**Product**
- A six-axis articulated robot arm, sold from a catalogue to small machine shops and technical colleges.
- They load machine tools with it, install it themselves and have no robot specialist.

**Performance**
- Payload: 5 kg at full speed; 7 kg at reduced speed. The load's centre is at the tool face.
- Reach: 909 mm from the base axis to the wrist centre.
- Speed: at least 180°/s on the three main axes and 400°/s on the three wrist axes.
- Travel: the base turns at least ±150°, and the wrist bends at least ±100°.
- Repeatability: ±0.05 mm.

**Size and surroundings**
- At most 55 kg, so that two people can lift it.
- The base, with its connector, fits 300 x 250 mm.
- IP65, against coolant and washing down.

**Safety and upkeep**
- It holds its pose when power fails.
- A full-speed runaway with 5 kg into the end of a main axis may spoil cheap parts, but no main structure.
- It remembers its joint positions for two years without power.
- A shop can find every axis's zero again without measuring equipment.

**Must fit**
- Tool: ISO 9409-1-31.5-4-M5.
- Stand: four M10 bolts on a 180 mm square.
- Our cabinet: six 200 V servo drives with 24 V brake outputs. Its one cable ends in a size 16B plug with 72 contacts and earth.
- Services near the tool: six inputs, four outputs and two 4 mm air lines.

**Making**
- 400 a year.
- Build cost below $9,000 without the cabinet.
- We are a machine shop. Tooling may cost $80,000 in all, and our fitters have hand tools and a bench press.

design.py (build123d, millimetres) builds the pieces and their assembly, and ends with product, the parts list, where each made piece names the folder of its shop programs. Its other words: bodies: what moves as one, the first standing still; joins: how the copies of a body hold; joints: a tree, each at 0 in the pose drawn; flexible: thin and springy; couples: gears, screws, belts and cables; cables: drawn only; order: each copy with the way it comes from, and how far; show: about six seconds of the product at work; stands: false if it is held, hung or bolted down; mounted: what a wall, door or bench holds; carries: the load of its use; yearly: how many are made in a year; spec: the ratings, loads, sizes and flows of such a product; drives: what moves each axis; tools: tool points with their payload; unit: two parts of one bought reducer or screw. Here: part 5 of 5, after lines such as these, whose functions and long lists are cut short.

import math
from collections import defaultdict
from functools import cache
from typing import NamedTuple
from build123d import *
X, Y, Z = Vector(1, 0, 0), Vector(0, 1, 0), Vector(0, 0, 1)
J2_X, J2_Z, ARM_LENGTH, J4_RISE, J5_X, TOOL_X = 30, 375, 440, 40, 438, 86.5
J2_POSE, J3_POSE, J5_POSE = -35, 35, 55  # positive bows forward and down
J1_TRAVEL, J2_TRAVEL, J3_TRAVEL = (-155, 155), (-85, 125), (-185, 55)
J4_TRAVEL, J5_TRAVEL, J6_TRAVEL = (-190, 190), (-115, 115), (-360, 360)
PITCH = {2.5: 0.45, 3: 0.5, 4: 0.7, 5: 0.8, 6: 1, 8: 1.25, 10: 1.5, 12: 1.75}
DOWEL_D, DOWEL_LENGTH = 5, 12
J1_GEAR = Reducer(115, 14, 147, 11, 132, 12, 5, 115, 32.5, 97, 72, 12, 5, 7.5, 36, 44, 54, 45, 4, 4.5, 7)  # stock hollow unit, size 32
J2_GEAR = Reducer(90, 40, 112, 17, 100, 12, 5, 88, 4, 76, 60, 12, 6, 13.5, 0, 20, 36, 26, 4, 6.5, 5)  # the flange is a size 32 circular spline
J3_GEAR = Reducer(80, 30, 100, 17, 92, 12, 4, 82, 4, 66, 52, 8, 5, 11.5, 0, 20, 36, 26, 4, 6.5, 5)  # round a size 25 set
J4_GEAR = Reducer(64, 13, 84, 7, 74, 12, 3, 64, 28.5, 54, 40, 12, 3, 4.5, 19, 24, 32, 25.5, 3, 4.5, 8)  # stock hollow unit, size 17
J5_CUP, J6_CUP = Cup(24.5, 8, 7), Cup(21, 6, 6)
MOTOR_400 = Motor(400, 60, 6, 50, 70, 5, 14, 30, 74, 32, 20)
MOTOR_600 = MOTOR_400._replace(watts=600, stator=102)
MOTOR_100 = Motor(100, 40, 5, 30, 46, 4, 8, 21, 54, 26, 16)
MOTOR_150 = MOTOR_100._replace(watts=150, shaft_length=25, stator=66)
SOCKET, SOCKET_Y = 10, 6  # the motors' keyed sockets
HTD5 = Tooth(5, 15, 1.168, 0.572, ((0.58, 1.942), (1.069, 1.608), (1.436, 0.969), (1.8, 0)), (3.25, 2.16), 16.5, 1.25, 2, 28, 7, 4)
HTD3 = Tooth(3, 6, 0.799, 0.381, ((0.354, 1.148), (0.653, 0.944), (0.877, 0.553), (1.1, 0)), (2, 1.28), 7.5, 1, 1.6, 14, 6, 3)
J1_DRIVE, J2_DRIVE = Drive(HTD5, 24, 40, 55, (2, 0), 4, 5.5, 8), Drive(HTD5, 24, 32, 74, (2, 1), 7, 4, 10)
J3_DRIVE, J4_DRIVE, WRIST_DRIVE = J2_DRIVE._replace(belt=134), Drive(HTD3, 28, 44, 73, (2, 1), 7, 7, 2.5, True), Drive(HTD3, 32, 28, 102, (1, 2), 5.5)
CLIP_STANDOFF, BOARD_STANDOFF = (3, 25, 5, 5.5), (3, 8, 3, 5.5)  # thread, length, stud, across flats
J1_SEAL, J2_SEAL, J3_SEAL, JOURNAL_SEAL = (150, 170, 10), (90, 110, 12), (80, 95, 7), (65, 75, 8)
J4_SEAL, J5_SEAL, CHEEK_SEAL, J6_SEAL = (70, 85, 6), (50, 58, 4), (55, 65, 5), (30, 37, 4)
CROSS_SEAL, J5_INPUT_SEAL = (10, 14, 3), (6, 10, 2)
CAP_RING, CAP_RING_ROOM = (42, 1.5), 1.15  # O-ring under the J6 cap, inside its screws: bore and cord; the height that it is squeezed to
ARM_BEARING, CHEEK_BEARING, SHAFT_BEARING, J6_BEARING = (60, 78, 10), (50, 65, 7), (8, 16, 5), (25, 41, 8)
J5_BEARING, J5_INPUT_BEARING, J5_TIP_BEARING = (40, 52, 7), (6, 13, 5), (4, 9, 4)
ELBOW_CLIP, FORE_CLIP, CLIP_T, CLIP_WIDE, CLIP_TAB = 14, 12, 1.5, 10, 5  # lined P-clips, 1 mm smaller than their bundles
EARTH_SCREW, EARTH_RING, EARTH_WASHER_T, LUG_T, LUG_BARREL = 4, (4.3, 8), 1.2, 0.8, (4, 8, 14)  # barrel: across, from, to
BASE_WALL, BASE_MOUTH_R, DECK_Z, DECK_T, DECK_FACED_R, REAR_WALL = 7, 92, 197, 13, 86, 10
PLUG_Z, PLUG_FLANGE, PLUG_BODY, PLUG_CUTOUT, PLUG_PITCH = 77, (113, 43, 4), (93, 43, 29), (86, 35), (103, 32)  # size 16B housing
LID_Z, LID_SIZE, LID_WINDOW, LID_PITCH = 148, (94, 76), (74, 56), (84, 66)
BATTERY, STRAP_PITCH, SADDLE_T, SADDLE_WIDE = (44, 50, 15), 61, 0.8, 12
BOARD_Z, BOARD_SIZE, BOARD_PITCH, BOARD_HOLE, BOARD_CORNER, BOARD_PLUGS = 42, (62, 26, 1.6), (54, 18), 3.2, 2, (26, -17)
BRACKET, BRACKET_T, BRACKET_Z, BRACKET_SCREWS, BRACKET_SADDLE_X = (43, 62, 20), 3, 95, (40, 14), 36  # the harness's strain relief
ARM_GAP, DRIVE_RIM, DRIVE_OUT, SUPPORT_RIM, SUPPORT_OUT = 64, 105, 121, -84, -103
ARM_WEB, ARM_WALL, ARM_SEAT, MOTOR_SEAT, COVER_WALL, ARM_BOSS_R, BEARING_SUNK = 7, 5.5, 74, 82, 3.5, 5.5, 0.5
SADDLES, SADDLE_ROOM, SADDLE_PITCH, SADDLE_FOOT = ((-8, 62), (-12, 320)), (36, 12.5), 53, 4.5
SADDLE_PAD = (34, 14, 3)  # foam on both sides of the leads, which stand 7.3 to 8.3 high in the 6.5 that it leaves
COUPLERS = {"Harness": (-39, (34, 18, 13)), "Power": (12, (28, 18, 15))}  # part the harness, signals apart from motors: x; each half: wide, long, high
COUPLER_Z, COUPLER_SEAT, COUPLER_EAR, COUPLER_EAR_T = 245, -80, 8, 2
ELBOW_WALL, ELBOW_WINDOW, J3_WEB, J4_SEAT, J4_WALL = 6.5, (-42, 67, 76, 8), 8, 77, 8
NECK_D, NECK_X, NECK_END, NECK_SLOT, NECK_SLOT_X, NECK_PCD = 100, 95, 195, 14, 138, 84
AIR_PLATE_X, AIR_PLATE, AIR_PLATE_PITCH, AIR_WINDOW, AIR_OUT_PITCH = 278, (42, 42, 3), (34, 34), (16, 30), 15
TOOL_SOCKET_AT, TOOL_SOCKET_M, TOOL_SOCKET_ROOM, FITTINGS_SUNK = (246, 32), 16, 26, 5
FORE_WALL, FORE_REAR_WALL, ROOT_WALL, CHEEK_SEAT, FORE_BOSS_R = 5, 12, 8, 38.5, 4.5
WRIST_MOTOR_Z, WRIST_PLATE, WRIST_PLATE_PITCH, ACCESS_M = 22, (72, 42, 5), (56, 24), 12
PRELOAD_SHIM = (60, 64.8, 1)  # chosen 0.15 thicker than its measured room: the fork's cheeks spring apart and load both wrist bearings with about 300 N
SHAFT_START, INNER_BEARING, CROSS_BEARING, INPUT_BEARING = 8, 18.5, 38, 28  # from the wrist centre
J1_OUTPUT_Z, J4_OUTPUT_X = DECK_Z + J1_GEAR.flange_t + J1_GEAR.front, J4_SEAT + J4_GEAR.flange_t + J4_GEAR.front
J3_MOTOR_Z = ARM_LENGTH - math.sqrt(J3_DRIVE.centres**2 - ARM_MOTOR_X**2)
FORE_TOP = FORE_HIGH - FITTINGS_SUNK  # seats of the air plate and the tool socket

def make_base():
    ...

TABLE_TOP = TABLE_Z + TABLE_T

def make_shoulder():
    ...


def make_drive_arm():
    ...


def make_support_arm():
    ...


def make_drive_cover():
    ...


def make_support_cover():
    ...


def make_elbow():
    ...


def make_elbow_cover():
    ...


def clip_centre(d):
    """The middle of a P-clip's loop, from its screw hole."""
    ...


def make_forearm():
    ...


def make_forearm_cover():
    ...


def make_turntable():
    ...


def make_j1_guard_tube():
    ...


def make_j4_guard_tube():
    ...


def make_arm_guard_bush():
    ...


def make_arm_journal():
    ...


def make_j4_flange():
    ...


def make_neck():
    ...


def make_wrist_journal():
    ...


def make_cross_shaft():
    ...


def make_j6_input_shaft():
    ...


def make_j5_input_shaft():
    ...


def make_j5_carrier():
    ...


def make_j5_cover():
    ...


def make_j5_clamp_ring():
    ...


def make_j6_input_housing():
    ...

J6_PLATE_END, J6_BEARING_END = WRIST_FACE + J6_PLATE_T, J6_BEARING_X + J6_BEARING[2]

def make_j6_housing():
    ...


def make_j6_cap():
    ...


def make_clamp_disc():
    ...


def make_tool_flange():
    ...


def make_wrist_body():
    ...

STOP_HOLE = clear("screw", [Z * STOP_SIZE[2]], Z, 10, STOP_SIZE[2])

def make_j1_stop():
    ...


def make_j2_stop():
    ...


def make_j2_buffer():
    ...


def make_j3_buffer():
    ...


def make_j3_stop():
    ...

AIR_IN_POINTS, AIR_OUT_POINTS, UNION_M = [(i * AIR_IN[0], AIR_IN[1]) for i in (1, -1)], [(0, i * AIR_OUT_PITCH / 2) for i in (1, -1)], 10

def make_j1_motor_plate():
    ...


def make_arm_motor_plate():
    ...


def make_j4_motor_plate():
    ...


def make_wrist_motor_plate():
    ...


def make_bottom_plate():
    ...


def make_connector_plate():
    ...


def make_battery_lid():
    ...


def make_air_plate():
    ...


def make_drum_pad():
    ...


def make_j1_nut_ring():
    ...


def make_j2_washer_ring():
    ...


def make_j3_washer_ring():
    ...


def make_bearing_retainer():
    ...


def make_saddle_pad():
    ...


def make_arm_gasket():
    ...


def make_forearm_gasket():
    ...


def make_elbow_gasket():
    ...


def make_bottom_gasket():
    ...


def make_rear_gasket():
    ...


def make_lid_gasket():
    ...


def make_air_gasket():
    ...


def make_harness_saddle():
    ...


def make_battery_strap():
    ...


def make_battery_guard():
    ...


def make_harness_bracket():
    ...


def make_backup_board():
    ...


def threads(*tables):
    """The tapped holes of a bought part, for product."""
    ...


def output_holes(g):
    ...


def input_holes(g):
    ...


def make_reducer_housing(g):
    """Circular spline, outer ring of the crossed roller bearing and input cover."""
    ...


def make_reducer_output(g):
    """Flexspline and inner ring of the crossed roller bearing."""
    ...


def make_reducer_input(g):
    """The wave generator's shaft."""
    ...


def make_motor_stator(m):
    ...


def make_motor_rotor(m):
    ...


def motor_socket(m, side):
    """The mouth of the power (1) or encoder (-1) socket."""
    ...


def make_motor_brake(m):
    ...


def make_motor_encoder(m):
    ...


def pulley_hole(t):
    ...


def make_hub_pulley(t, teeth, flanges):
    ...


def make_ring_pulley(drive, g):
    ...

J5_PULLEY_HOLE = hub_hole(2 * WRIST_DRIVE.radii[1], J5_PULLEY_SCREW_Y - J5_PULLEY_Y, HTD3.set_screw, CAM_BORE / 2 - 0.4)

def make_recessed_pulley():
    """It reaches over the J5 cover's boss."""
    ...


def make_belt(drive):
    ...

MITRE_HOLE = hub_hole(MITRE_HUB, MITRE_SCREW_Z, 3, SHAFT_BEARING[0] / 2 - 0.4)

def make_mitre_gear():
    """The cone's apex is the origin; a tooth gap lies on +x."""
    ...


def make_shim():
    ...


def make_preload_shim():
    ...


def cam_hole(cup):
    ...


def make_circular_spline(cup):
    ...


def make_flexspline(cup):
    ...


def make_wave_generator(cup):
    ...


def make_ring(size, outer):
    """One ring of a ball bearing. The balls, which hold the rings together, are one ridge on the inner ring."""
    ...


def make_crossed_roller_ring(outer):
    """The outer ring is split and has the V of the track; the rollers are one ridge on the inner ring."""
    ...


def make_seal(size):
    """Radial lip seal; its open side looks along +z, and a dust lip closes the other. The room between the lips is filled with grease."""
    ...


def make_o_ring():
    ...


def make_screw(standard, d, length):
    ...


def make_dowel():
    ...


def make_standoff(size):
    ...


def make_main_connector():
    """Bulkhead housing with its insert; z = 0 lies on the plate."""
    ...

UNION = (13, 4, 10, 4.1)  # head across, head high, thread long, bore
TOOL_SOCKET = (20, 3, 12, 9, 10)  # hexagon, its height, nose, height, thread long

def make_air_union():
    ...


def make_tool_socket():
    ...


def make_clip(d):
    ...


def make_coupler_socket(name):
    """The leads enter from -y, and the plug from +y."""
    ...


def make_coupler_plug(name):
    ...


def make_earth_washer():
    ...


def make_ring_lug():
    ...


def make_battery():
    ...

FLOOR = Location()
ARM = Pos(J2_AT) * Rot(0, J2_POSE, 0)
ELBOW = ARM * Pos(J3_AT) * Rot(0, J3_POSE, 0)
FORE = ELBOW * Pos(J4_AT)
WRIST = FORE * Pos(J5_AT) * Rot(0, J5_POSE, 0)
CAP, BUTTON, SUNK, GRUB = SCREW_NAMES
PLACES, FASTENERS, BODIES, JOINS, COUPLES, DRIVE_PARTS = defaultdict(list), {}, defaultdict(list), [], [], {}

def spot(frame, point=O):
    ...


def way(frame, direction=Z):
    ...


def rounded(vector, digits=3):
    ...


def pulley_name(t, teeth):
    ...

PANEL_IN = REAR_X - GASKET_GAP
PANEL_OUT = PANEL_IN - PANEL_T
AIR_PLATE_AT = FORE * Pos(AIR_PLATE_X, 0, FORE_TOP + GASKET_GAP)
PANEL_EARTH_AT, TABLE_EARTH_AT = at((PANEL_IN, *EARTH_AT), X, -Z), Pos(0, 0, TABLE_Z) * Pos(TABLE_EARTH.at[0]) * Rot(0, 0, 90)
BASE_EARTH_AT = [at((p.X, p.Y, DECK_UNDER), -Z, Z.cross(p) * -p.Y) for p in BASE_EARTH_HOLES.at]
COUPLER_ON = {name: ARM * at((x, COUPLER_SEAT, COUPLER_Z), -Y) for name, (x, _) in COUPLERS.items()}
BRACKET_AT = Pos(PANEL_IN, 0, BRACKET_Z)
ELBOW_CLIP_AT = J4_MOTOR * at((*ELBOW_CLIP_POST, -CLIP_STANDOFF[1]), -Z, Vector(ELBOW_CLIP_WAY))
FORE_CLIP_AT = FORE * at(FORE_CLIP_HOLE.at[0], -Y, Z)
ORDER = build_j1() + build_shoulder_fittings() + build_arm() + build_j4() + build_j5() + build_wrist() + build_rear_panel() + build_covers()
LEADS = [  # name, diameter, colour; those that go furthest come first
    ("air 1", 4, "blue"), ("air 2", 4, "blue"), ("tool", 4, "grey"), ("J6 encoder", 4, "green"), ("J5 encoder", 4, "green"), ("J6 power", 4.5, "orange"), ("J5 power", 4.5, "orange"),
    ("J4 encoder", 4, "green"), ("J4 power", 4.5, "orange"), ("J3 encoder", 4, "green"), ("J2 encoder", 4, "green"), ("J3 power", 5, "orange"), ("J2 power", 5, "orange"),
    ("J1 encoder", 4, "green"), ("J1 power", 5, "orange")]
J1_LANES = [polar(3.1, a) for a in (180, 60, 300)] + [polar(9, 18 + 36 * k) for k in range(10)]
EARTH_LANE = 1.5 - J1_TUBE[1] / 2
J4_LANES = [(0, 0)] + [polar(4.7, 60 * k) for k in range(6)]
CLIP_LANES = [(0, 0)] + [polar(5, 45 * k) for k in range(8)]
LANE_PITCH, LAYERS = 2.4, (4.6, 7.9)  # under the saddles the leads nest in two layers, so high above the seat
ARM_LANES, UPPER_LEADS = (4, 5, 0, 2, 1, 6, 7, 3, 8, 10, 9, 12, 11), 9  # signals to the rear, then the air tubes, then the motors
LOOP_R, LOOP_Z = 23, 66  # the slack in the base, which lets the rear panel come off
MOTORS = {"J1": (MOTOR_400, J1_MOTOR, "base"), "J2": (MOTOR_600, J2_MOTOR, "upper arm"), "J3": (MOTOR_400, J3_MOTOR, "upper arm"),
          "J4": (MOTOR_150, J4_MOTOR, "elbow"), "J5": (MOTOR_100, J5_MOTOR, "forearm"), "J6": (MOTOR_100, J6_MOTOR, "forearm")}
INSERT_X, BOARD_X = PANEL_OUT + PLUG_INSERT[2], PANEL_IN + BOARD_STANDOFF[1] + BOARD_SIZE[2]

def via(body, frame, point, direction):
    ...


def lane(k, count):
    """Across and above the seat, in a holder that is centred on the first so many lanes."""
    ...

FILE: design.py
def lead_ways(k, name):
    """From the rear plate to the lead's end, as far along the trunk as it goes; two ways where a plug in the upper arm parts it."""
    axis, _, kind = name.partition(" ")
    if axis == "air":
        path, end = [via("base", FLOOR, (PANEL_OUT + UNION[2], *AIR_IN_POINTS[k]), X)], via("forearm", AIR_PLATE_AT, (*AIR_OUT_POINTS[k], AIR_PLATE[2] - UNION[2]), Z)
    else:
        x, high = lane(k, len(ARM_LANES)) if k < len(ARM_LANES) else (10 * (2 * k - 27), 13)
        y = 1.4 * x
        path = [via("base", FLOOR, (INSERT_X, y, PLUG_Z + 20 - 2.3 * high), X)]
    if axis == "tool":
        end = via("forearm", FORE, (*TOOL_SOCKET_AT, FORE_TOP - TOOL_SOCKET[4]), Z)
    elif axis in MOTORS:
        m, seat, body = MOTORS[axis]
        mouth = motor_socket(m, 1 if kind == "power" else -1)
        end = via(body, seat, mouth - Vector(2, 0, SOCKET / 2), Z) if body == "upper arm" else via(body, seat, mouth, -X)
    if axis == "J1":
        return [path + [via("base", FLOOR, (-LOOP_R, 1.5 * y, LOOP_Z - 40), X), end]]
    (u, v), (x, high) = J1_LANES[k], lane(k, len(ARM_LANES))
    y, ends = SUPPORT_RIM - high, (-SADDLE_PAD[1] / 2, SADDLE_PAD[1] / 2)
    if axis != "air":  # the tubes are gripped by their unions
        path += [via("base", BRACKET_AT, (BRACKET_SADDLE_X + step, x, -high), X) for step in ends]
        path += [via("base", FLOOR, (-2 * LOOP_R - u, v, LOOP_Z), -Z)]
    path += [via("base", FLOOR, (-LOOP_R, v, LOOP_Z - LOOP_R - u), X), via("base", FLOOR, (u, v, LOOP_Z), Z), via("shoulder", FLOOR, (u, v, TABLE_TOP), Z),
             via("shoulder", FLOOR, (J2_X - 8 + u, 6 + v, J2_Z - 50), (0.2, 0, 1)), via("shoulder", ARM, (x, -30, -high), -Y),
             via("upper arm", ARM, (x, y + 19, -high), -Y), via("upper arm", ARM, (x, y, 19 - high), Z)]
    path += [via("upper arm", ARM, (x + SADDLES[0][0], y, SADDLES[0][1] + step), Z) for step in ends]
    if axis in ("J2", "J3"):
        return [path + [via("upper arm", ARM, (x - 8, y, J3_MOTOR_Z - 50), Z)] * (axis == "J3") + [end]]
    x, parts = lane(k, UPPER_LEADS)[0], []
    if axis == "air":  # the tubes pass between the plugs
        path += [via("upper arm", ARM, (x + SADDLES[1][0], y, COUPLER_Z), Z)]
    else:
        coupler, middle_lane = ("Power", 7) if kind == "power" else ("Harness", 1.5)
        across, long = 2 * LANE_PITCH * (ARM_LANES[k] - middle_lane), COUPLERS[coupler][1][1]
        into, out_of = [via("upper arm", COUPLER_ON[coupler], (across, step, high), Y) for step in (-long / 2, 1.5 * long)]
        parts, path = [path + [into]], [out_of]
    path += [via("upper arm", ARM, (x + SADDLES[1][0], y, SADDLES[1][1] + step), Z) for step in ends]
    path += [via("upper arm", ARM, (x, y, ARM_LENGTH + high - 19), Z), via("upper arm", ARM, (x, y + 19, ARM_LENGTH + high), Y), via("elbow", ARM, (x, -44, ARM_LENGTH + high), Y)]
    path += [via("elbow", ELBOW_CLIP_AT, clip_centre(ELBOW_CLIP) + X * CLIP_LANES[k][1] - Z * CLIP_LANES[k][0], Y)]
    if axis == "J4":
        return parts + [path + [via("elbow", ELBOW, (-32, 6 * (k - 7), 34), -X), end]]
    u, v = J4_LANES[k]
    held = clip_centre(FORE_CLIP) + (X * v + Z * u) * 0.85
    return parts + [path + [via("elbow", FORE, (18, -u, v), X), via("forearm", FORE, (NECK_END, -u, v), X), via("forearm", FORE_CLIP_AT, held, -Y), end]]


def lug_end(body, place, sign):
    """The mouth of a ring lug's barrel; sign: 1 if the wire leaves it."""
    return via(body, place, (LUG_BARREL[2], 0, EARTH_WASHER_T + LUG_BARREL[0] / 2 + 0.2), X * sign)


def cable(d, colour, *path):
    return {"d": d, "finish": f"{colour} plastic", "through": list(path)}


# The plugs at the motors are not drawn
CABLES = [cable(d, colour, *path) for k, (name, d, colour) in enumerate(LEADS) for path in lead_ways(k, name)] + [
    *[cable(1.5, colour, via("base", FLOOR, (PANEL_IN + 7, 12 + side, LID_Z - BATTERY[1] / 2), -Z), via("base", FLOOR, (-96, 26, 108 + side), (0.5, 1, -0.2)), via("base", FLOOR, (-84, 46 + side, 86), -Z),
            via("base", FLOOR, (BOARD_X, BOARD_PLUGS[0], BOARD_Z + side), -X)) for side, colour in ((-1, "red"), (1, "black"))],
    cable(3, "red", via("base", FLOOR, (BOARD_X, BOARD_PLUGS[1], BOARD_Z), X), via("base", FLOOR, (-92, -22, 54), (0, -0.5, 1)), via("base", FLOOR, (INSERT_X, -29, PLUG_Z - 12), -X)),
    cable(2.5, "yellow", via("base", FLOOR, (INSERT_X, 38, PLUG_Z - 12), X), via("base", FLOOR, (-96, 44, PLUG_Z), Z), lug_end("base", PANEL_EARTH_AT, -1)),
    cable(2.5, "yellow", via("base", FLOOR, (INSERT_X, -38, PLUG_Z + 10), X), via("base", FLOOR, (-74, -46, 110), Z), via("base", FLOOR, (-64, -52, 165), Z),
          lug_end("base", BASE_EARTH_AT[1], -1)),
    cable(2.5, "yellow", lug_end("base", BASE_EARTH_AT[0], 1), via("base", FLOOR, (-62, 50, 160), -Z), via("base", FLOOR, (-36, 18, 104), (1, -1, 0)),
          via("base", FLOOR, (EARTH_LANE, 0, 128), Z), via("shoulder", FLOOR, (EARTH_LANE, 0, TABLE_TOP), Z), via("shoulder", FLOOR, (-26, 22, 258), (-0.5, 1, 0)),
          via("shoulder", FLOOR, (-44, 36, 246), (-0.5, 0, -1)), lug_end("shoulder", TABLE_EARTH_AT, -1)),
]

if __name__ == "__main__":
    assembly = Compound(children=[
        PLACES["Base"][0] * make_base(),  # Base-1
        PLACES["J1 seal"][0] * make_seal(J1_SEAL),  # J1 seal-1
        PLACES["J1 reducer housing"][0] * make_reducer_housing(J1_GEAR),  # J1 reducer housing-1
        PLACES["J1 reducer output"][0] * make_reducer_output(J1_GEAR),  # J1 reducer output-1
        PLACES["J1 reducer input"][0] * make_reducer_input(J1_GEAR),  # J1 reducer input-1
        PLACES["J1 nut ring"][0] * make_j1_nut_ring(),  # J1 nut ring-1
        PLACES["Turntable"][0] * make_turntable(),  # Turntable-1
        PLACES["J1 guard tube"][0] * make_j1_guard_tube(),  # J1 guard tube-1
        *[place * make_earth_washer() for place in PLACES["Earth washer"]],  # Earth washer
        *[place * make_ring_lug() for place in PLACES["Ring lug"]],  # Ring lug
        *[place * make_dowel() for place in PLACES["Dowel"]],  # Dowel
        PLACES["Shoulder"][0] * make_shoulder(),  # Shoulder-1
        PLACES["Pulley 5M 40"][0] * make_ring_pulley(J1_DRIVE, J1_GEAR),  # Pulley 5M 40-1
        *[place * make_motor_stator(MOTOR_400) for place in PLACES["Motor 400 W stator"]],  # Motor 400 W stator
        *[place * make_motor_brake(MOTOR_400) for place in PLACES["Motor 400 W brake"]],  # Motor 400 W brake
        *[place * make_motor_encoder(MOTOR_400) for place in PLACES["Motor 400 W encoder"]],  # Motor 400 W encoder
        *[place * make_motor_rotor(MOTOR_400) for place in PLACES["Motor 400 W rotor"]],  # Motor 400 W rotor
        *[place * make_hub_pulley(HTD5, J1_DRIVE.first, J1_DRIVE.flanges[0]) for place in PLACES["Pulley 5M 24"]],  # Pulley 5M 24
        PLACES["J1 motor plate"][0] * make_j1_motor_plate(),  # J1 motor plate-1
        PLACES["J1 belt"][0] * make_belt(J1_DRIVE),  # J1 belt-1
        PLACES["Bottom gasket"][0] * make_bottom_gasket(),  # Bottom gasket-1
        PLACES["Bottom plate"][0] * make_bottom_plate(),  # Bottom plate-1
        PLACES["J1 stop"][0] * make_j1_stop(),  # J1 stop-1
        *[place * make_drum_pad() for place in PLACES["Drum pad"]],  # Drum pad
        PLACES["J2 stop"][0] * make_j2_stop(),  # J2 stop-1
        PLACES["Drive arm"][0] * make_drive_arm(),  # Drive arm-1
        PLACES["Support arm"][0] * make_support_arm(),  # Support arm-1
        PLACES["J2 reducer housing"][0] * make_reducer_housing(J2_GEAR),  # J2 reducer housing-1
        PLACES["J2 reducer output"][0] * make_reducer_output(J2_GEAR),  # J2 reducer output-1
        PLACES["J2 reducer input"][0] * make_reducer_input(J2_GEAR),  # J2 reducer input-1
        *[place * make_arm_journal() for place in PLACES["Arm journal"]],  # Arm journal
        *[place * make_seal(JOURNAL_SEAL) for place in PLACES["Journal seal"]],  # Journal seal
        *[place * make_ring(ARM_BEARING, outer=False) for place in PLACES["Arm bearing inner ring"]],  # Arm bearing inner ring
        *[place * make_ring(ARM_BEARING, outer=True) for place in PLACES["Arm bearing outer ring"]],  # Arm bearing outer ring
        *[place * make_arm_guard_bush() for place in PLACES["Arm guard bush"]],  # Arm guard bush
        *[place * make_ring_pulley(J2_DRIVE, J2_GEAR) for place in PLACES["Pulley 5M 32"]],  # Pulley 5M 32
        PLACES["Motor 600 W stator"][0] * make_motor_stator(MOTOR_600),  # Motor 600 W stator-1
        PLACES["Motor 600 W brake"][0] * make_motor_brake(MOTOR_600),  # Motor 600 W brake-1
        PLACES["Motor 600 W encoder"][0] * make_motor_encoder(MOTOR_600),  # Motor 600 W encoder-1
        PLACES["Motor 600 W rotor"][0] * make_motor_rotor(MOTOR_600),  # Motor 600 W rotor-1
        *[place * make_arm_motor_plate() for place in PLACES["Arm motor plate"]],  # Arm motor plate
        PLACES["J2 belt"][0] * make_belt(J2_DRIVE),  # J2 belt-1
        PLACES["J3 reducer housing"][0] * make_reducer_housing(J3_GEAR),  # J3 reducer housing-1
        PLACES["J3 reducer output"][0] * make_reducer_output(J3_GEAR),  # J3 reducer output-1
        PLACES["J3 reducer input"][0] * make_reducer_input(J3_GEAR),  # J3 reducer input-1
        PLACES["J3 belt"][0] * make_belt(J3_DRIVE),  # J3 belt-1
        PLACES["Elbow"][0] * make_elbow(),  # Elbow-1
        PLACES["J3 seal"][0] * make_seal(J3_SEAL),  # J3 seal-1
        PLACES["J2 seal"][0] * make_seal(J2_SEAL),  # J2 seal-1
        PLACES["J2 washer ring"][0] * make_j2_washer_ring(),  # J2 washer ring-1
        PLACES["J3 washer ring"][0] * make_j3_washer_ring(),  # J3 washer ring-1
        PLACES["J3 stop"][0] * make_j3_stop(),  # J3 stop-1
        *[place * make_j2_buffer() for place in PLACES["J2 buffer"]],  # J2 buffer
        PLACES["J3 buffer"][0] * make_j3_buffer(),  # J3 buffer-1
        PLACES["J4 reducer housing"][0] * make_reducer_housing(J4_GEAR),  # J4 reducer housing-1
        PLACES["J4 reducer output"][0] * make_reducer_output(J4_GEAR),  # J4 reducer output-1
        PLACES["J4 reducer input"][0] * make_reducer_input(J4_GEAR),  # J4 reducer input-1
        PLACES["Pulley 3M 44"][0] * make_ring_pulley(J4_DRIVE, J4_GEAR),  # Pulley 3M 44-1
        PLACES["Motor 150 W stator"][0] * make_motor_stator(MOTOR_150),  # Motor 150 W stator-1
        PLACES["Motor 150 W brake"][0] * make_motor_brake(MOTOR_150),  # Motor 150 W brake-1
        PLACES["Motor 150 W encoder"][0] * make_motor_encoder(MOTOR_150),  # Motor 150 W encoder-1
        PLACES["Motor 150 W rotor"][0] * make_motor_rotor(MOTOR_150),  # Motor 150 W rotor-1
        *[place * make_motor_stator(MOTOR_100) for place in PLACES["Motor 100 W stator"]],  # Motor 100 W stator
        *[place * make_motor_brake(MOTOR_100) for place in PLACES["Motor 100 W brake"]],  # Motor 100 W brake
        *[place * make_motor_encoder(MOTOR_100) for place in PLACES["Motor 100 W encoder"]],  # Motor 100 W encoder
        *[place * make_motor_rotor(MOTOR_100) for place in PLACES["Motor 100 W rotor"]],  # Motor 100 W rotor
        *[place * make_hub_pulley(HTD3, J4_DRIVE.first, J4_DRIVE.flanges[0]) for place in PLACES["Pulley 3M 28"]],  # Pulley 3M 28
        PLACES["J4 motor plate"][0] * make_j4_motor_plate(),  # J4 motor plate-1
        PLACES["J4 belt"][0] * make_belt(J4_DRIVE),  # J4 belt-1
        PLACES["Standoff M3x25"][0] * make_standoff(CLIP_STANDOFF),  # Standoff M3x25-1
        PLACES["J4 seal"][0] * make_seal(J4_SEAL),  # J4 seal-1
        PLACES["J4 flange"][0] * make_j4_flange(),  # J4 flange-1
        PLACES["J4 guard tube"][0] * make_j4_guard_tube(),  # J4 guard tube-1
        PLACES["Neck"][0] * make_neck(),  # Neck-1
        PLACES["Forearm"][0] * make_forearm(),  # Forearm-1
        *[place * make_screw(GRUB, ACCESS_M, ROOT_WALL) for place in PLACES["Screw plug"]],  # Screw plug
        PLACES["Wrist body"][0] * make_wrist_body(),  # Wrist body-1
        PLACES["J5 bearing inner ring"][0] * make_ring(J5_BEARING, outer=False),  # J5 bearing inner ring-1
        PLACES["J5 bearing outer ring"][0] * make_ring(J5_BEARING, outer=True),  # J5 bearing outer ring-1
        PLACES["J5 seal"][0] * make_seal(J5_SEAL),  # J5 seal-1
        PLACES["J5 input shaft"][0] * make_j5_input_shaft(),  # J5 input shaft-1
        PLACES["J5 wave generator"][0] * make_wave_generator(J5_CUP),  # J5 wave generator-1
        PLACES["J5 tip bearing inner ring"][0] * make_ring(J5_TIP_BEARING, outer=False),  # J5 tip bearing inner ring-1
        PLACES["J5 tip bearing outer ring"][0] * make_ring(J5_TIP_BEARING, outer=True),  # J5 tip bearing outer ring-1
        PLACES["J5 input bearing inner ring"][0] * make_ring(J5_INPUT_BEARING, outer=False),  # J5 input bearing inner ring-1
        PLACES["J5 input bearing outer ring"][0] * make_ring(J5_INPUT_BEARING, outer=True),  # J5 input bearing outer ring-1
        PLACES["J5 carrier"][0] * make_j5_carrier(),  # J5 carrier-1
        PLACES["J5 flexspline"][0] * make_flexspline(J5_CUP),  # J5 flexspline-1
        PLACES["J5 clamp ring"][0] * make_j5_clamp_ring(),  # J5 clamp ring-1
        PLACES["J5 circular spline"][0] * make_circular_spline(J5_CUP),  # J5 circular spline-1
        PLACES["J5 cover"][0] * make_j5_cover(),  # J5 cover-1
        PLACES["J5 input seal"][0] * make_seal(J5_INPUT_SEAL),  # J5 input seal-1

        PLACES["Pulley 3M 28 recessed"][0] * make_recessed_pulley(),  # Pulley 3M 28 recessed-1
        PLACES["Wrist journal"][0] * make_wrist_journal(),  # Wrist journal-1
        PLACES["Cross shaft seal"][0] * make_seal(CROSS_SEAL),  # Cross shaft seal-1
        PLACES["Cross shaft"][0] * make_cross_shaft(),  # Cross shaft-1
        *[place * make_ring(SHAFT_BEARING, outer=False) for place in PLACES["Shaft bearing inner ring"]],  # Shaft bearing inner ring
        *[place * make_ring(SHAFT_BEARING, outer=True) for place in PLACES["Shaft bearing outer ring"]],  # Shaft bearing outer ring
        *[place * make_shim() for place in PLACES["Shim"]],  # Shim
        *[place * make_mitre_gear() for place in PLACES["Mitre gear"]],  # Mitre gear
        PLACES["J6 input housing"][0] * make_j6_input_housing(),  # J6 input housing-1
        PLACES["J6 input shaft"][0] * make_j6_input_shaft(),  # J6 input shaft-1
        PLACES["J6 wave generator"][0] * make_wave_generator(J6_CUP),  # J6 wave generator-1
        PLACES["J6 bearing inner ring"][0] * make_crossed_roller_ring(outer=False),  # J6 bearing inner ring-1
        PLACES["J6 bearing outer ring"][0] * make_crossed_roller_ring(outer=True),  # J6 bearing outer ring-1
        PLACES["J6 housing"][0] * make_j6_housing(),  # J6 housing-1
        PLACES["J6 cap ring"][0] * make_o_ring(),  # J6 cap ring-1
        PLACES["J6 cap"][0] * make_j6_cap(),  # J6 cap-1
        PLACES["J6 seal"][0] * make_seal(J6_SEAL),  # J6 seal-1
        PLACES["Tool flange"][0] * make_tool_flange(),  # Tool flange-1
        PLACES["Clamp disc"][0] * make_clamp_disc(),  # Clamp disc-1
        PLACES["J6 flexspline"][0] * make_flexspline(J6_CUP),  # J6 flexspline-1
        PLACES["J6 circular spline"][0] * make_circular_spline(J6_CUP),  # J6 circular spline-1
        PLACES["Cheek seal"][0] * make_seal(CHEEK_SEAL),  # Cheek seal-1
        PLACES["Cheek bearing inner ring"][0] * make_ring(CHEEK_BEARING, outer=False),  # Cheek bearing inner ring-1
        PLACES["Cheek bearing outer ring"][0] * make_ring(CHEEK_BEARING, outer=True),  # Cheek bearing outer ring-1
        PLACES["Preload shim"][0] * make_preload_shim(),  # Preload shim-1
        PLACES["Bearing retainer"][0] * make_bearing_retainer(),  # Bearing retainer-1
        *[place * make_hub_pulley(HTD3, WRIST_DRIVE.first, WRIST_DRIVE.flanges[0]) for place in PLACES["Pulley 3M 32"]],  # Pulley 3M 32
        *[place * make_wrist_motor_plate() for place in PLACES["Wrist motor plate"]],  # Wrist motor plate
        *[place * make_belt(WRIST_DRIVE) for place in PLACES["Wrist belt"]],  # Wrist belt
        PLACES["Connector plate"][0] * make_connector_plate(),  # Connector plate-1
        PLACES["Main connector"][0] * make_main_connector(),  # Main connector-1
        *[place * make_air_union() for place in PLACES["Air union"]],  # Air union
        *[place * make_standoff(BOARD_STANDOFF) for place in PLACES["Standoff M3x8"]],  # Standoff M3x8
        PLACES["Backup board"][0] * make_backup_board(),  # Backup board-1
        PLACES["Battery guard"][0] * make_battery_guard(),  # Battery guard-1
        PLACES["Harness bracket"][0] * make_harness_bracket(),  # Harness bracket-1
        *[place * make_saddle_pad() for place in PLACES["Saddle pad"]],  # Saddle pad
        *[place * make_harness_saddle() for place in PLACES["Harness saddle"]],  # Harness saddle
        PLACES["Battery lid"][0] * make_battery_lid(),  # Battery lid-1
        PLACES["Battery"][0] * make_battery(),  # Battery-1
        PLACES["Battery strap"][0] * make_battery_strap(),  # Battery strap-1
        PLACES["Rear gasket"][0] * make_rear_gasket(),  # Rear gasket-1
        PLACES["Lid gasket"][0] * make_lid_gasket(),  # Lid gasket-1
        PLACES["Tool socket"][0] * make_tool_socket(),  # Tool socket-1
        PLACES["Air gasket"][0] * make_air_gasket(),  # Air gasket-1
        PLACES["Air plate"][0] * make_air_plate(),  # Air plate-1
        PLACES["Harness socket"][0] * make_coupler_socket("Harness"),  # Harness socket-1
        PLACES["Harness plug"][0] * make_coupler_plug("Harness"),  # Harness plug-1
        PLACES["Power socket"][0] * make_coupler_socket("Power"),  # Power socket-1
        PLACES["Power plug"][0] * make_coupler_plug("Power"),  # Power plug-1
        PLACES["Elbow clip"][0] * make_clip(ELBOW_CLIP),  # Elbow clip-1
        PLACES["Forearm clip"][0] * make_clip(FORE_CLIP),  # Forearm clip-1
        *[place * make_arm_gasket() for place in PLACES["Arm gasket"]],  # Arm gasket
        PLACES["Drive cover"][0] * make_drive_cover(),  # Drive cover-1
        PLACES["Support cover"][0] * make_support_cover(),  # Support cover-1
        *[place * make_forearm_gasket() for place in PLACES["Forearm gasket"]],  # Forearm gasket
        *[place * make_forearm_cover() for place in PLACES["Forearm cover"]],  # Forearm cover
        PLACES["Elbow gasket"][0] * make_elbow_gasket(),  # Elbow gasket-1
        PLACES["Elbow cover"][0] * make_elbow_cover(),  # Elbow cover-1
        *[place * make_screw(SUNK, 3, 10) for place in PLACES["Countersunk screw M3x10"]],  # Countersunk screw M3x10
        *[place * make_screw(SUNK, 3, 16) for place in PLACES["Countersunk screw M3x16"]],  # Countersunk screw M3x16
        *[place * make_screw(SUNK, 4, 20) for place in PLACES["Countersunk screw M4x20"]],  # Countersunk screw M4x20
        *[place * make_screw(GRUB, 3, 3) for place in PLACES["Set screw M3x3"]],  # Set screw M3x3
        *[place * make_screw(GRUB, 3, 4) for place in PLACES["Set screw M3x4"]],  # Set screw M3x4
        PLACES["Set screw M3x6"][0] * make_screw(GRUB, 3, 6),  # Set screw M3x6-1
        *[place * make_screw(GRUB, 4, 4) for place in PLACES["Set screw M4x4"]],  # Set screw M4x4
        *[place * make_screw(GRUB, 5, 4) for place in PLACES["Set screw M5x4"]],  # Set screw M5x4
        *[place * make_screw(GRUB, 6, 5) for place in PLACES["Set screw M6x5"]],  # Set screw M6x5
        *[place * make_screw(GRUB, 8, 8) for place in PLACES["Set screw M8x8"]],  # Set screw M8x8
        *[place * make_screw(CAP, 3, 6) for place in PLACES["Cap screw M3x6"]],  # Cap screw M3x6
        *[place * make_screw(CAP, 3, 8) for place in PLACES["Cap screw M3x8"]],  # Cap screw M3x8
        *[place * make_screw(CAP, 3, 10) for place in PLACES["Cap screw M3x10"]],  # Cap screw M3x10
        *[place * make_screw(CAP, 3, 12) for place in PLACES["Cap screw M3x12"]],  # Cap screw M3x12
        *[place * make_screw(CAP, 3, 14) for place in PLACES["Cap screw M3x14"]],  # Cap screw M3x14
        *[place * make_screw(CAP, 3, 16) for place in PLACES["Cap screw M3x16"]],  # Cap screw M3x16
        *[place * make_screw(CAP, 3, 20) for place in PLACES["Cap screw M3x20"]],  # Cap screw M3x20
        PLACES["Cap screw M4x6"][0] * make_screw(CAP, 4, 6),  # Cap screw M4x6-1
        *[place * make_screw(CAP, 4, 8) for place in PLACES["Cap screw M4x8"]],  # Cap screw M4x8
        *[place * make_screw(CAP, 4, 10) for place in PLACES["Cap screw M4x10"]],  # Cap screw M4x10
        *[place * make_screw(CAP, 4, 12) for place in PLACES["Cap screw M4x12"]],  # Cap screw M4x12
        *[place * make_screw(CAP, 4, 14) for place in PLACES["Cap screw M4x14"]],  # Cap screw M4x14
        *[place * make_screw(CAP, 4, 16) for place in PLACES["Cap screw M4x16"]],  # Cap screw M4x16
        *[place * make_screw(CAP, 4, 25) for place in PLACES["Cap screw M4x25"]],  # Cap screw M4x25
        *[place * make_screw(CAP, 5, 12) for place in PLACES["Cap screw M5x12"]],  # Cap screw M5x12
        *[place * make_screw(CAP, 5, 14) for place in PLACES["Cap screw M5x14"]],  # Cap screw M5x14
        *[place * make_screw(CAP, 5, 16) for place in PLACES["Cap screw M5x16"]],  # Cap screw M5x16
        *[place * make_screw(CAP, 5, 20) for place in PLACES["Cap screw M5x20"]],  # Cap screw M5x20
        *[place * make_screw(CAP, 5, 25) for place in PLACES["Cap screw M5x25"]],  # Cap screw M5x25
        *[place * make_screw(CAP, 5, 30) for place in PLACES["Cap screw M5x30"]],  # Cap screw M5x30
        *[place * make_screw(CAP, 6, 12) for place in PLACES["Cap screw M6x12"]],  # Cap screw M6x12
        *[place * make_screw(CAP, 6, 20) for place in PLACES["Cap screw M6x20"]],  # Cap screw M6x20
        *[place * make_screw(CAP, 6, 25) for place in PLACES["Cap screw M6x25"]],  # Cap screw M6x25
        *[place * make_screw(CAP, 6, 30) for place in PLACES["Cap screw M6x30"]],  # Cap screw M6x30
        *[place * make_screw(CAP, 6, 40) for place in PLACES["Cap screw M6x40"]],  # Cap screw M6x40
        PLACES["Cap screw M10x35"][0] * make_screw(CAP, 10, 35),  # Cap screw M10x35-1
        *[place * make_screw(BUTTON, 2.5, 8) for place in PLACES["Button screw M2.5x8"]],  # Button screw M2.5x8
        *[place * make_screw(BUTTON, 3, 4) for place in PLACES["Button screw M3x4"]],  # Button screw M3x4
        *[place * make_screw(BUTTON, 3, 6) for place in PLACES["Button screw M3x6"]],  # Button screw M3x6
        *[place * make_screw(BUTTON, 3, 8) for place in PLACES["Button screw M3x8"]],  # Button screw M3x8
        *[place * make_screw(BUTTON, 4, 8) for place in PLACES["Button screw M4x8"]],  # Button screw M4x8
        *[place * make_screw(BUTTON, 4, 10) for place in PLACES["Button screw M4x10"]],  # Button screw M4x10
    ])


def made(folder, material, finish):
    return {"folder": folder, "material": material, "finish": finish}


def bought(name, material, finish, grams, *holes, **more):
    return {"bought": name, "material": material, "finish": finish, "grams": grams, **({"threads": threads(*holes)} if holes else {}), **more}


def reducer_pieces(axis, g, name, grams):
    name = f"strain wave reducer, {name}, greased and sealed"
    return {f"{axis} reducer housing": bought(name, "alloy steel", "grey steel", grams[0]),
            f"{axis} reducer output": bought(name, "bearing steel", "bright steel", grams[1], output_holes(g)),
            f"{axis} reducer input": bought(name, "alloy steel", "bright steel", grams[2], input_holes(g))}


def cup_pieces(axis, cup, name, grams):
    name = f"strain wave reducer, {name}"
    return {f"{axis} circular spline": bought(name, "cast iron", "grey steel", grams[0]), f"{axis} flexspline": bought(name, "alloy steel", "bright steel", grams[1]),
            f"{axis} wave generator": bought(name, "bearing steel", "bright steel", grams[2], cam_hole(cup))}


def pulley_piece(t, teeth, flanges, fixing, grams, *holes):
    sides = ("no flange", "one flange", "two flanges")[flanges]
    return bought(f"timing pulley HTD {t.pitch}M, {teeth} teeth, {t.width} mm belt, {sides}, {fixing}", BAR, "aluminium", grams, *holes)


def motor_pieces(m, torque, amps, grams):
    name = f"AC servo motor {m.watts} W, 200 V, {torque} N m, {amps} A, 3000 rpm, 6000 rpm at most, shaft {m.shaft} x {m.shaft_length}, with 24 V brake and 17-bit absolute encoder"
    parts = (("stator", "steel", "black paint"), ("rotor", "steel", "bright steel"), ("brake", "steel", "grey steel"), ("encoder", "plastic", "#a02020 plastic"))
    return {f"Motor {m.watts} W {part}": bought(name, material, finish, g) for (part, material, finish), g in zip(parts, grams)}


def ring_pieces(piece, name, grams):
    return {f"{piece} {ring} ring": bought(name, "bearing steel", "bright steel", g) for ring, g in zip(("inner", "outer"), grams)}


def seal_piece(size, grams):
    return bought("rotary shaft seal {} x {} x {}, type AS with dust lip, nbr".format(*size), "rubber", "black rubber", grams)


def belt_piece(drive, grams):
    t = drive.tooth
    return bought(f"timing belt round-tooth {t.pitch} mm, {t.width} wide, endless, {t.pitch * drive.belt} long, {drive.belt} teeth", "rubber", "black rubber", grams, flexible=True)


def male(d, pitch, length):
    return {"male": True, "d": d, "pitch": pitch, "from": [0, 0, 0], "to": [0, 0, -length]}


def standoff_piece(size, grams):
    d, length, stud, across = size
    socket = {"male": False, "d": d, "pitch": PITCH[d], "from": [0, 0, length], "to": [0, 0, length - min(2.4 * d, length - 2)]}
    return bought(f"male-female hexagon standoff M{d} x {length} + {stud}, {across} across flats, steel", "steel", "zinc steel", grams, threads=[male(d, PITCH[d], stud), socket])


def hinge(name, on, moves, place, axis=Z, travel=None, pose=0):
    joint = {"name": name, "type": "hinge", "on": on, "moves": moves, "at": rounded(place.position), "axis": rounded(way(place, axis), 6)}
    return {**joint, "range": [end - pose for end in travel]} if travel else joint


def drive(axis, rated, peak, speed, **more):
    return {"joint": axis, "by": DRIVE_PARTS[axis], "rated": rated, "peak": peak, "speed": speed, "brake": True, **more}


CAST, BAR, STEEL, SHEET, STAINLESS, RUBBER = "aluminium A356", "aluminium 6061-T6", "steel C45", "mild steel S235", "stainless steel 303", "rubber NBR"
FOAM, SOFT = "foam", "aluminium 1050-H14"
WHITE, ZINC, BLACK, BRIGHT = "white paint", "zinc steel", "blackened steel", "bright steel"
SIGNAL_PAIR = "wire-to-wire signal connector pair, keyed and latched, 36 crimp contacts at 2.5 mm, 50 V 2 A"
POWER_PAIR = "wire-to-wire power connector pair, keyed and latched, 18 crimp contacts at 4.2 mm, each in its own shroud, 600 V 6 A"

product = {
    "name": "Six-axis jointed arm, 5 kg, 909 mm reach",
    "yearly": 400,
    "pieces": {
        **{name: made(name.lower().replace(" ", "_"), material, finish) for material, finish, names in (
            (CAST, WHITE, ("Base", "Shoulder", "Drive arm", "Support arm", "Drive cover", "Support cover", "Elbow", "Elbow cover", "Forearm", "Forearm cover")),
            (BAR, WHITE, ("Neck", "Wrist body", "J6 housing")),
            (BAR, "aluminium", ("J6 input housing", "J5 cover", "J1 motor plate", "J4 motor plate")),
            (STEEL, "nickel", ("Turntable", "Arm journal", "J4 flange", "Wrist journal", "J5 carrier")),  # their seal lands reach out into the joints' gaps
            (STEEL, BRIGHT, ("Cross shaft", "J5 input shaft", "J6 input shaft", "Clamp disc", "J5 clamp ring", "J1 nut ring", "J2 washer ring", "J3 washer ring")),
            (STAINLESS, "chrome", ("J6 cap", "Tool flange")),
            (SOFT, WHITE, ("J1 stop",)),
            (STEEL, WHITE, ("J2 stop", "J3 stop")),
            (SHEET, ZINC, ("Arm motor plate", "Wrist motor plate", "Harness saddle", "Harness bracket", "Battery guard", "Bearing retainer")),
            (SHEET, WHITE, ("Bottom plate", "Connector plate", "Battery lid", "Air plate")),
            (SHEET, BLACK, ("Drum pad",)),
            ("acetal (POM)", "white plastic", ("J1 guard tube", "J4 guard tube", "Arm guard bush")),
            (FOAM, "black rubber", ("Saddle pad",)),
            (RUBBER, "black rubber", ("Arm gasket", "Forearm gasket", "Elbow gasket", "Bottom gasket", "Rear gasket", "Lid gasket", "Air gasket")),
            ("FR4", "green", ("Backup board",)),
            (SOFT, WHITE, ("J2 buffer", "J3 buffer")),
        ) for name in names},
        "Battery strap": {**made("battery_strap", SHEET, ZINC), "flexible": True},
        **reducer_pieces("J1", J1_GEAR, "hollow unit 32, 80 to 1, 118 N m, bore 36, tilting moment 580 N m", (3440, 520, 400)),
        # The arm's ends are too slim for the stock units' flanges: J2 and J3 have stock cup sets, bolted through their splines, in housings made to order
        **reducer_pieces("J2", J2_GEAR, "high-torque cup unit 32 with input shaft, 120 to 1, 178 N m", (1900, 900, 250)),
        **reducer_pieces("J3", J3_GEAR, "high-torque cup unit 25 with input shaft, 80 to 1, 82 N m", (1100, 450, 130)),
        **reducer_pieces("J4", J4_GEAR, "hollow unit 17, 50 to 1, 16 N m, bore 19, tilting moment 124 N m", (680, 200, 120)),
        **cup_pieces("J5", J5_CUP, "high-torque cup component set 14, 80 to 1, 10 N m", (44, 18, 28)),
        **cup_pieces("J6", J6_CUP, "short cup component set 14, 50 to 1, 5.4 N m", (45, 16, 27)),
        **motor_pieces(MOTOR_600, 1.91, 4.4, (1240, 470, 450, 70)),
        **motor_pieces(MOTOR_400, 1.27, 2.5, (850, 330, 450, 70)),
        **motor_pieces(MOTOR_150, 0.48, 1.6, (380, 115, 170, 30)),
        **motor_pieces(MOTOR_100, 0.32, 0.9, (290, 90, 170, 30)),
        **{pulley_name(d.tooth, d.first): pulley_piece(d.tooth, d.first, d.flanges[0], fixing, grams, pulley_hole(d.tooth))
           for d, fixing, grams in ((J1_DRIVE, "bore 14, keyway", 52), (J4_DRIVE, "bore 8", 14), (WRIST_DRIVE, "bore 8", 17))},
        **{pulley_name(d.tooth, d.second): pulley_piece(d.tooth, d.second, d.flanges[1], f"flange mount on {g.in_d}", grams)
           for d, g, grams in ((J1_DRIVE, J1_GEAR, 56), (J2_DRIVE, J2_GEAR, 62), (J4_DRIVE, J4_GEAR, 16))},
        "Pulley 3M 28 recessed": pulley_piece(HTD3, WRIST_DRIVE.second, WRIST_DRIVE.flanges[1], "bore 6, recessed, without hub", 10, J5_PULLEY_HOLE),
        "J1 belt": belt_piece(J1_DRIVE, 16), "J2 belt": belt_piece(J2_DRIVE, 21), "J3 belt": belt_piece(J3_DRIVE, 38),
        "J4 belt": belt_piece(J4_DRIVE, 3), "Wrist belt": belt_piece(WRIST_DRIVE, 4),
        "Mitre gear": bought("mitre gear, module 1, 20 teeth, bore 8 N7, case hardened", "alloy steel", BLACK, 15, MITRE_HOLE),
        "Shim": bought("shim ring 8 x 10, from a set of 0.3 to 0.7 in steps of 0.05", "steel", BRIGHT, 0.1),
        "Preload shim": bought("shim ring {} x {}, from a set of 0.7 to 1.5 in steps of 0.05".format(*PRELOAD_SHIM), "steel", BRIGHT, 3.7),
        **ring_pieces("Arm bearing", "thin section bearing 60 x 78 x 10, radial, sealed, C3, 11.4 kN", (42, 62)),
        **ring_pieces("Cheek bearing", "thin section bearing 50 x 65 x 7, radial, sealed, C3, 6.1 kN", (21, 31)),
        **ring_pieces("J5 bearing", "thin section bearing 40 x 52 x 7, radial, C3, 4.9 kN", (13, 20)),
        **ring_pieces("Shaft bearing", "ball bearing 688, 8 x 16 x 5, shielded, C3", (1.5, 2.5)),
        **ring_pieces("J5 input bearing", "ball bearing 686, 6 x 13 x 5, shielded, C3", (1, 1.7)),
        **ring_pieces("J5 tip bearing", "ball bearing 684, 4 x 9 x 4, shielded, C3", (0.4, 0.6)),
        **ring_pieces("J6 bearing", "crossed roller bearing 25 x 41 x 8, split outer ring, 3.83 kN", (21, 29)),
        "J1 seal": seal_piece(J1_SEAL, 95), "J2 seal": seal_piece(J2_SEAL, 77), "J3 seal": seal_piece(J3_SEAL, 31), "Journal seal": seal_piece(JOURNAL_SEAL, 20),
        "J4 seal": seal_piece(J4_SEAL, 24), "J5 seal": seal_piece(J5_SEAL, 6), "Cheek seal": seal_piece(CHEEK_SEAL, 11), "J6 seal": seal_piece(J6_SEAL, 3),
        "Cross shaft seal": seal_piece(CROSS_SEAL, 0.5), "J5 input seal": seal_piece(J5_INPUT_SEAL, 0.2),
        "J6 cap ring": {"bought": "ORING {}x{}".format(*CAP_RING)},
        "Standoff M3x25": standoff_piece(CLIP_STANDOFF, 4.8), "Standoff M3x8": standoff_piece(BOARD_STANDOFF, 1.5),
        **{name: bought(f"P-clip {d} mm, rubber-lined steel, band {CLIP_WIDE}, for M3", "steel", "black rubber", 4) for name, d in (("Elbow clip", ELBOW_CLIP), ("Forearm clip", FORE_CLIP))},
        "Harness socket": bought(SIGNAL_PAIR, "plastic", "black plastic", 12), "Harness plug": bought(SIGNAL_PAIR, "plastic", "black plastic", 12),
        "Power socket": bought(POWER_PAIR, "plastic", "white plastic", 11), "Power plug": bought(POWER_PAIR, "plastic", "white plastic", 11),
        "Earth washer": bought("serrated lock washer DIN 6798 A 4.3", "steel", ZINC, 0.2), "Ring lug": bought("crimp ring lug M4, 1.5 mm2, tinned", "copper", "bright steel", 0.8),
        "Dowel": {"bought": f"ISO2338 {DOWEL_D}x{DOWEL_LENGTH}"},
        "Screw plug": bought("screw plug DIN 906 M12x1.5", "steel", ZINC, 5, threads=[male(ACCESS_M, 1.5, ROOT_WALL)]),
        "Main connector": bought("heavy-duty connector size 16B, bulkhead housing with its gasket and keyed insert, 72 contacts and earth, 250 V 10 A, IP65", "aluminium", "light grey paint", 260),
        "Tool socket": bought("M12 panel socket, 12 poles, A-coded, 30 V 1.5 A, IP67", "brass", "nickel", 18, threads=[male(TOOL_SOCKET_M, 1.5, TOOL_SOCKET[4])]),
        "Air union": bought("push-in bulkhead union for 4 mm tube, M10x1, with O-ring, 10 bar", "brass", "nickel", 6, threads=[male(UNION_M, 1, UNION[2])]),
        "Battery": bought("lithium thionyl chloride battery pack 3.6 V 7.8 Ah, with fuse, lead and keyed plug", "plastic", "blue plastic", 58),
        **{piece: {"bought": f"{standard} M{d}x{length}", "finish": BRIGHT if standard == BUTTON or d == STOP_HOLE.screw else BLACK} for piece, (standard, d, length) in FASTENERS.items()},
    },
    "bodies": dict(BODIES),
    # Every screw and plug but the earth screws goes in with medium thread locker, which also seals the holes that are tapped through, and the bolted
    # faces of cross box, reducer flanges, turntable rim, journals, neck, J5 carrier and cover and J6 housing get a film of flange sealant. The films are
    # no pieces or joins
    # The reducers' output faces stay dry. Their screws are class 12.9 and bear on steel, at 2 N m (M3), 4.5 (M4), 9 (M5) and 15 (M6); at friction 0.15
    # they hold 680 N m on J1, 810 on J2, 330 on J3, 130 on J4 and 48 on J5 and J6
    "joins": JOINS,
    "joints": [
        hinge("J1", "base", "shoulder", Pos(0, 0, J1_OUTPUT_Z), Z, J1_TRAVEL),
        hinge("J2", "shoulder", "upper arm", ARM, Y, J2_TRAVEL, J2_POSE),
        hinge("J3", "upper arm", "elbow", ELBOW, Y, J3_TRAVEL, J3_POSE),
        hinge("J4", "elbow", "forearm", FORE * Pos(J4_OUTPUT_X, 0, 0), X, J4_TRAVEL),
        hinge("J5", "forearm", "wrist", WRIST, Y, J5_TRAVEL, J5_POSE),
        hinge("J6", "wrist", "flange", WRIST * Pos(J6_BEARING_END, 0, 0), X, J6_TRAVEL),
        hinge("J1 input", "base", "J1 input", Pos(0, 0, DECK_Z)),
        hinge("J2 input", "upper arm", "J2 input", ARM * Pos(Y * ARM_SEAT), Y),
        hinge("J3 input", "upper arm", "J3 input", ELBOW * Pos(Y * ARM_SEAT), Y),
        hinge("J4 input", "elbow", "J4 input", FORE * Pos(X * J4_SEAT), X),
        hinge("J5 input", "forearm", "J5 input", WRIST * Pos(Y * CHEEK_SEAT), Y),
        hinge("J6 input", "wrist", "J6 input", WRIST * Pos(X * INPUT_BEARING), X),
        hinge("J6 cross shaft", "wrist", "J6 cross shaft", WRIST * Pos(-Y * CROSS_BEARING), -Y),
        *[hinge(f"{axis} motor", body, f"{axis} motor", seat) for axis, (_, seat, body) in MOTORS.items()],
    ],
    "couples": [
        *[{"follows": f"{axis} input", "drive": axis, "ratio": ratio, "between": [f"{axis} reducer input-1", f"{axis} reducer output-1"], "unit": True}
          for axis, ratio in (("J1", -80), ("J2", 120), ("J3", -80), ("J4", -50))],
        *[{"follows": f"{axis} input", "drive": axis, "ratio": ratio, "between": [f"{axis} wave generator-1", f"{axis} flexspline-1"], "unit": True}
          for axis, ratio in (("J5", -80), ("J6", -50))],
        {"follows": "J6 cross shaft", "drive": "J6 input", "ratio": -1, "between": ["Mitre gear-1", "Mitre gear-2"]},
        *COUPLES,  # the J6 motor also makes 7/8 of a turn with each turn of J5, as its belt passes that joint; a couple has one drive only
    ],
    # rated: the lesser of the reducer's rating and motor torque x ratio x 0.65 to 0.72; peak: the drive's current limit, within the reducer's repeated peak.
    # J4's sealed hollow unit drags 0.27 N m at its input: (0.48 x 44 / 28 x 0.97 - 0.27) x 50 x 0.8 = 18.5, less 1 for lip seal and harness.
    # At these speeds the motors turn at 5250 to 5810 rpm
    "drives": [drive("J1", 110, 304, 250), drive("J2", 178, 353, 200), drive("J3", 82, 137, 300),
               drive("J4", 16, 34, 444), drive("J5", 10, 30, 450), drive("J6", 5.4, 18, 720, **{"with": "J5"})],
    "tools": [{"on": "Tool flange-1", "at": rounded(spot(WRIST, X * TOOL_X)), "payload_kg": 5}],
    # Supply, all from the cabinet through the main connector (10 A a contact; 36 for motors, their earths and brakes, 24 for encoders, 12 for the tool),
    # each rail behind its own fuse or the drive's current limit there:
    #   motors: three-phase 200 V from one servo drive each, on the orange leads, with earth. Rated current, and the drive's limit, which gives the peak torque:
    #     J1 2.5 and 6.9 A, J2 4.4 and 7 A, J3 2.5 and 3.5 A, on 0.75 mm2; J4 1.6 and 2.5 A, J5 and J6 0.9 and 1.7 A, on 0.3 mm2
    #   brakes: 24 V, 0.3 A each, from each drive's brake output, on two more cores of the same orange lead
    #   encoders: 5 V, 0.15 A each, and their serial pair, from each drive's encoder input, on the green leads
    #   encoder backup: 3.6 V, 0.3 mA, from the battery (red and black wires, plugged together under its lid)
    #     through the backup board and its seven-core red lead to the green leads' cores at the connector; the board's 0.47 F bridge a battery change
    #   tool: 24 V, 1 A, six inputs and four outputs of the cabinet, on the grey lead to the tool socket; air: two blue tubes, 7 bar
    #   earth: from the connector's two earth terminals to connector plate and base, and on to the turntable (yellow leads, each end on a screw of its own);
    #     upper arm, elbow and forearm through their motors' earth cores; no lead enters the wrist
    #   in the upper arm, the orange leads of J4, J5 and J6 part at the power plug (three rows of three phases, earth and two brake cores, in this order),
    #     and the green and grey leads at the harness plug, 20 mm from it (18 encoder and 12 tool cores, 4 screens)
    #   the main connector's twelve rows of six, in this order: three of phases, one of the motors' earth cores, which parts them from the rest,
    #     two of brakes, two of tool lines and four of encoders; the screens end on its housing
    #   The stop button, gate and enabling switch are on the cabinet and pendant; they open the drives' contactors and the brakes close.
    "cables": CABLES,
    "order": ORDER,
    "show": [
        {"move": {"J1": -55, "J2": 60, "J3": -25, "J5": 0, "J6": 90}, "seconds": 1.2},
        {"move": {"J2": 80, "J3": -25, "J5": -20}, "seconds": 0.6},
        {"move": {"J2": 50, "J3": -35, "J5": 20}, "seconds": 0.6},
        {"move": {"J1": 30, "J2": 35, "J3": -70, "J4": 120, "J5": -110, "J6": -270}, "seconds": 1.2},
        {"move": {"J1": 115, "J2": 80, "J3": -25, "J4": 0, "J5": -20, "J6": 120}, "seconds": 1.3},
        {"move": {"J1": 0, "J2": 0, "J3": 0, "J5": 0, "J6": 0}, "seconds": 1.3},
    ],
    "stands": False,
    "mounted": ["Base-1"],
    "carries": [{"on": ["Tool flange-1"], "newtons": 69}],  # the largest payload, 7 kg
    "spec": {"grams": 45000, "ip": 65, "volts": 200, "mates": [["Tool flange-1", "PCD 31.5"], ["Base-1", "holes 180"]]},
}
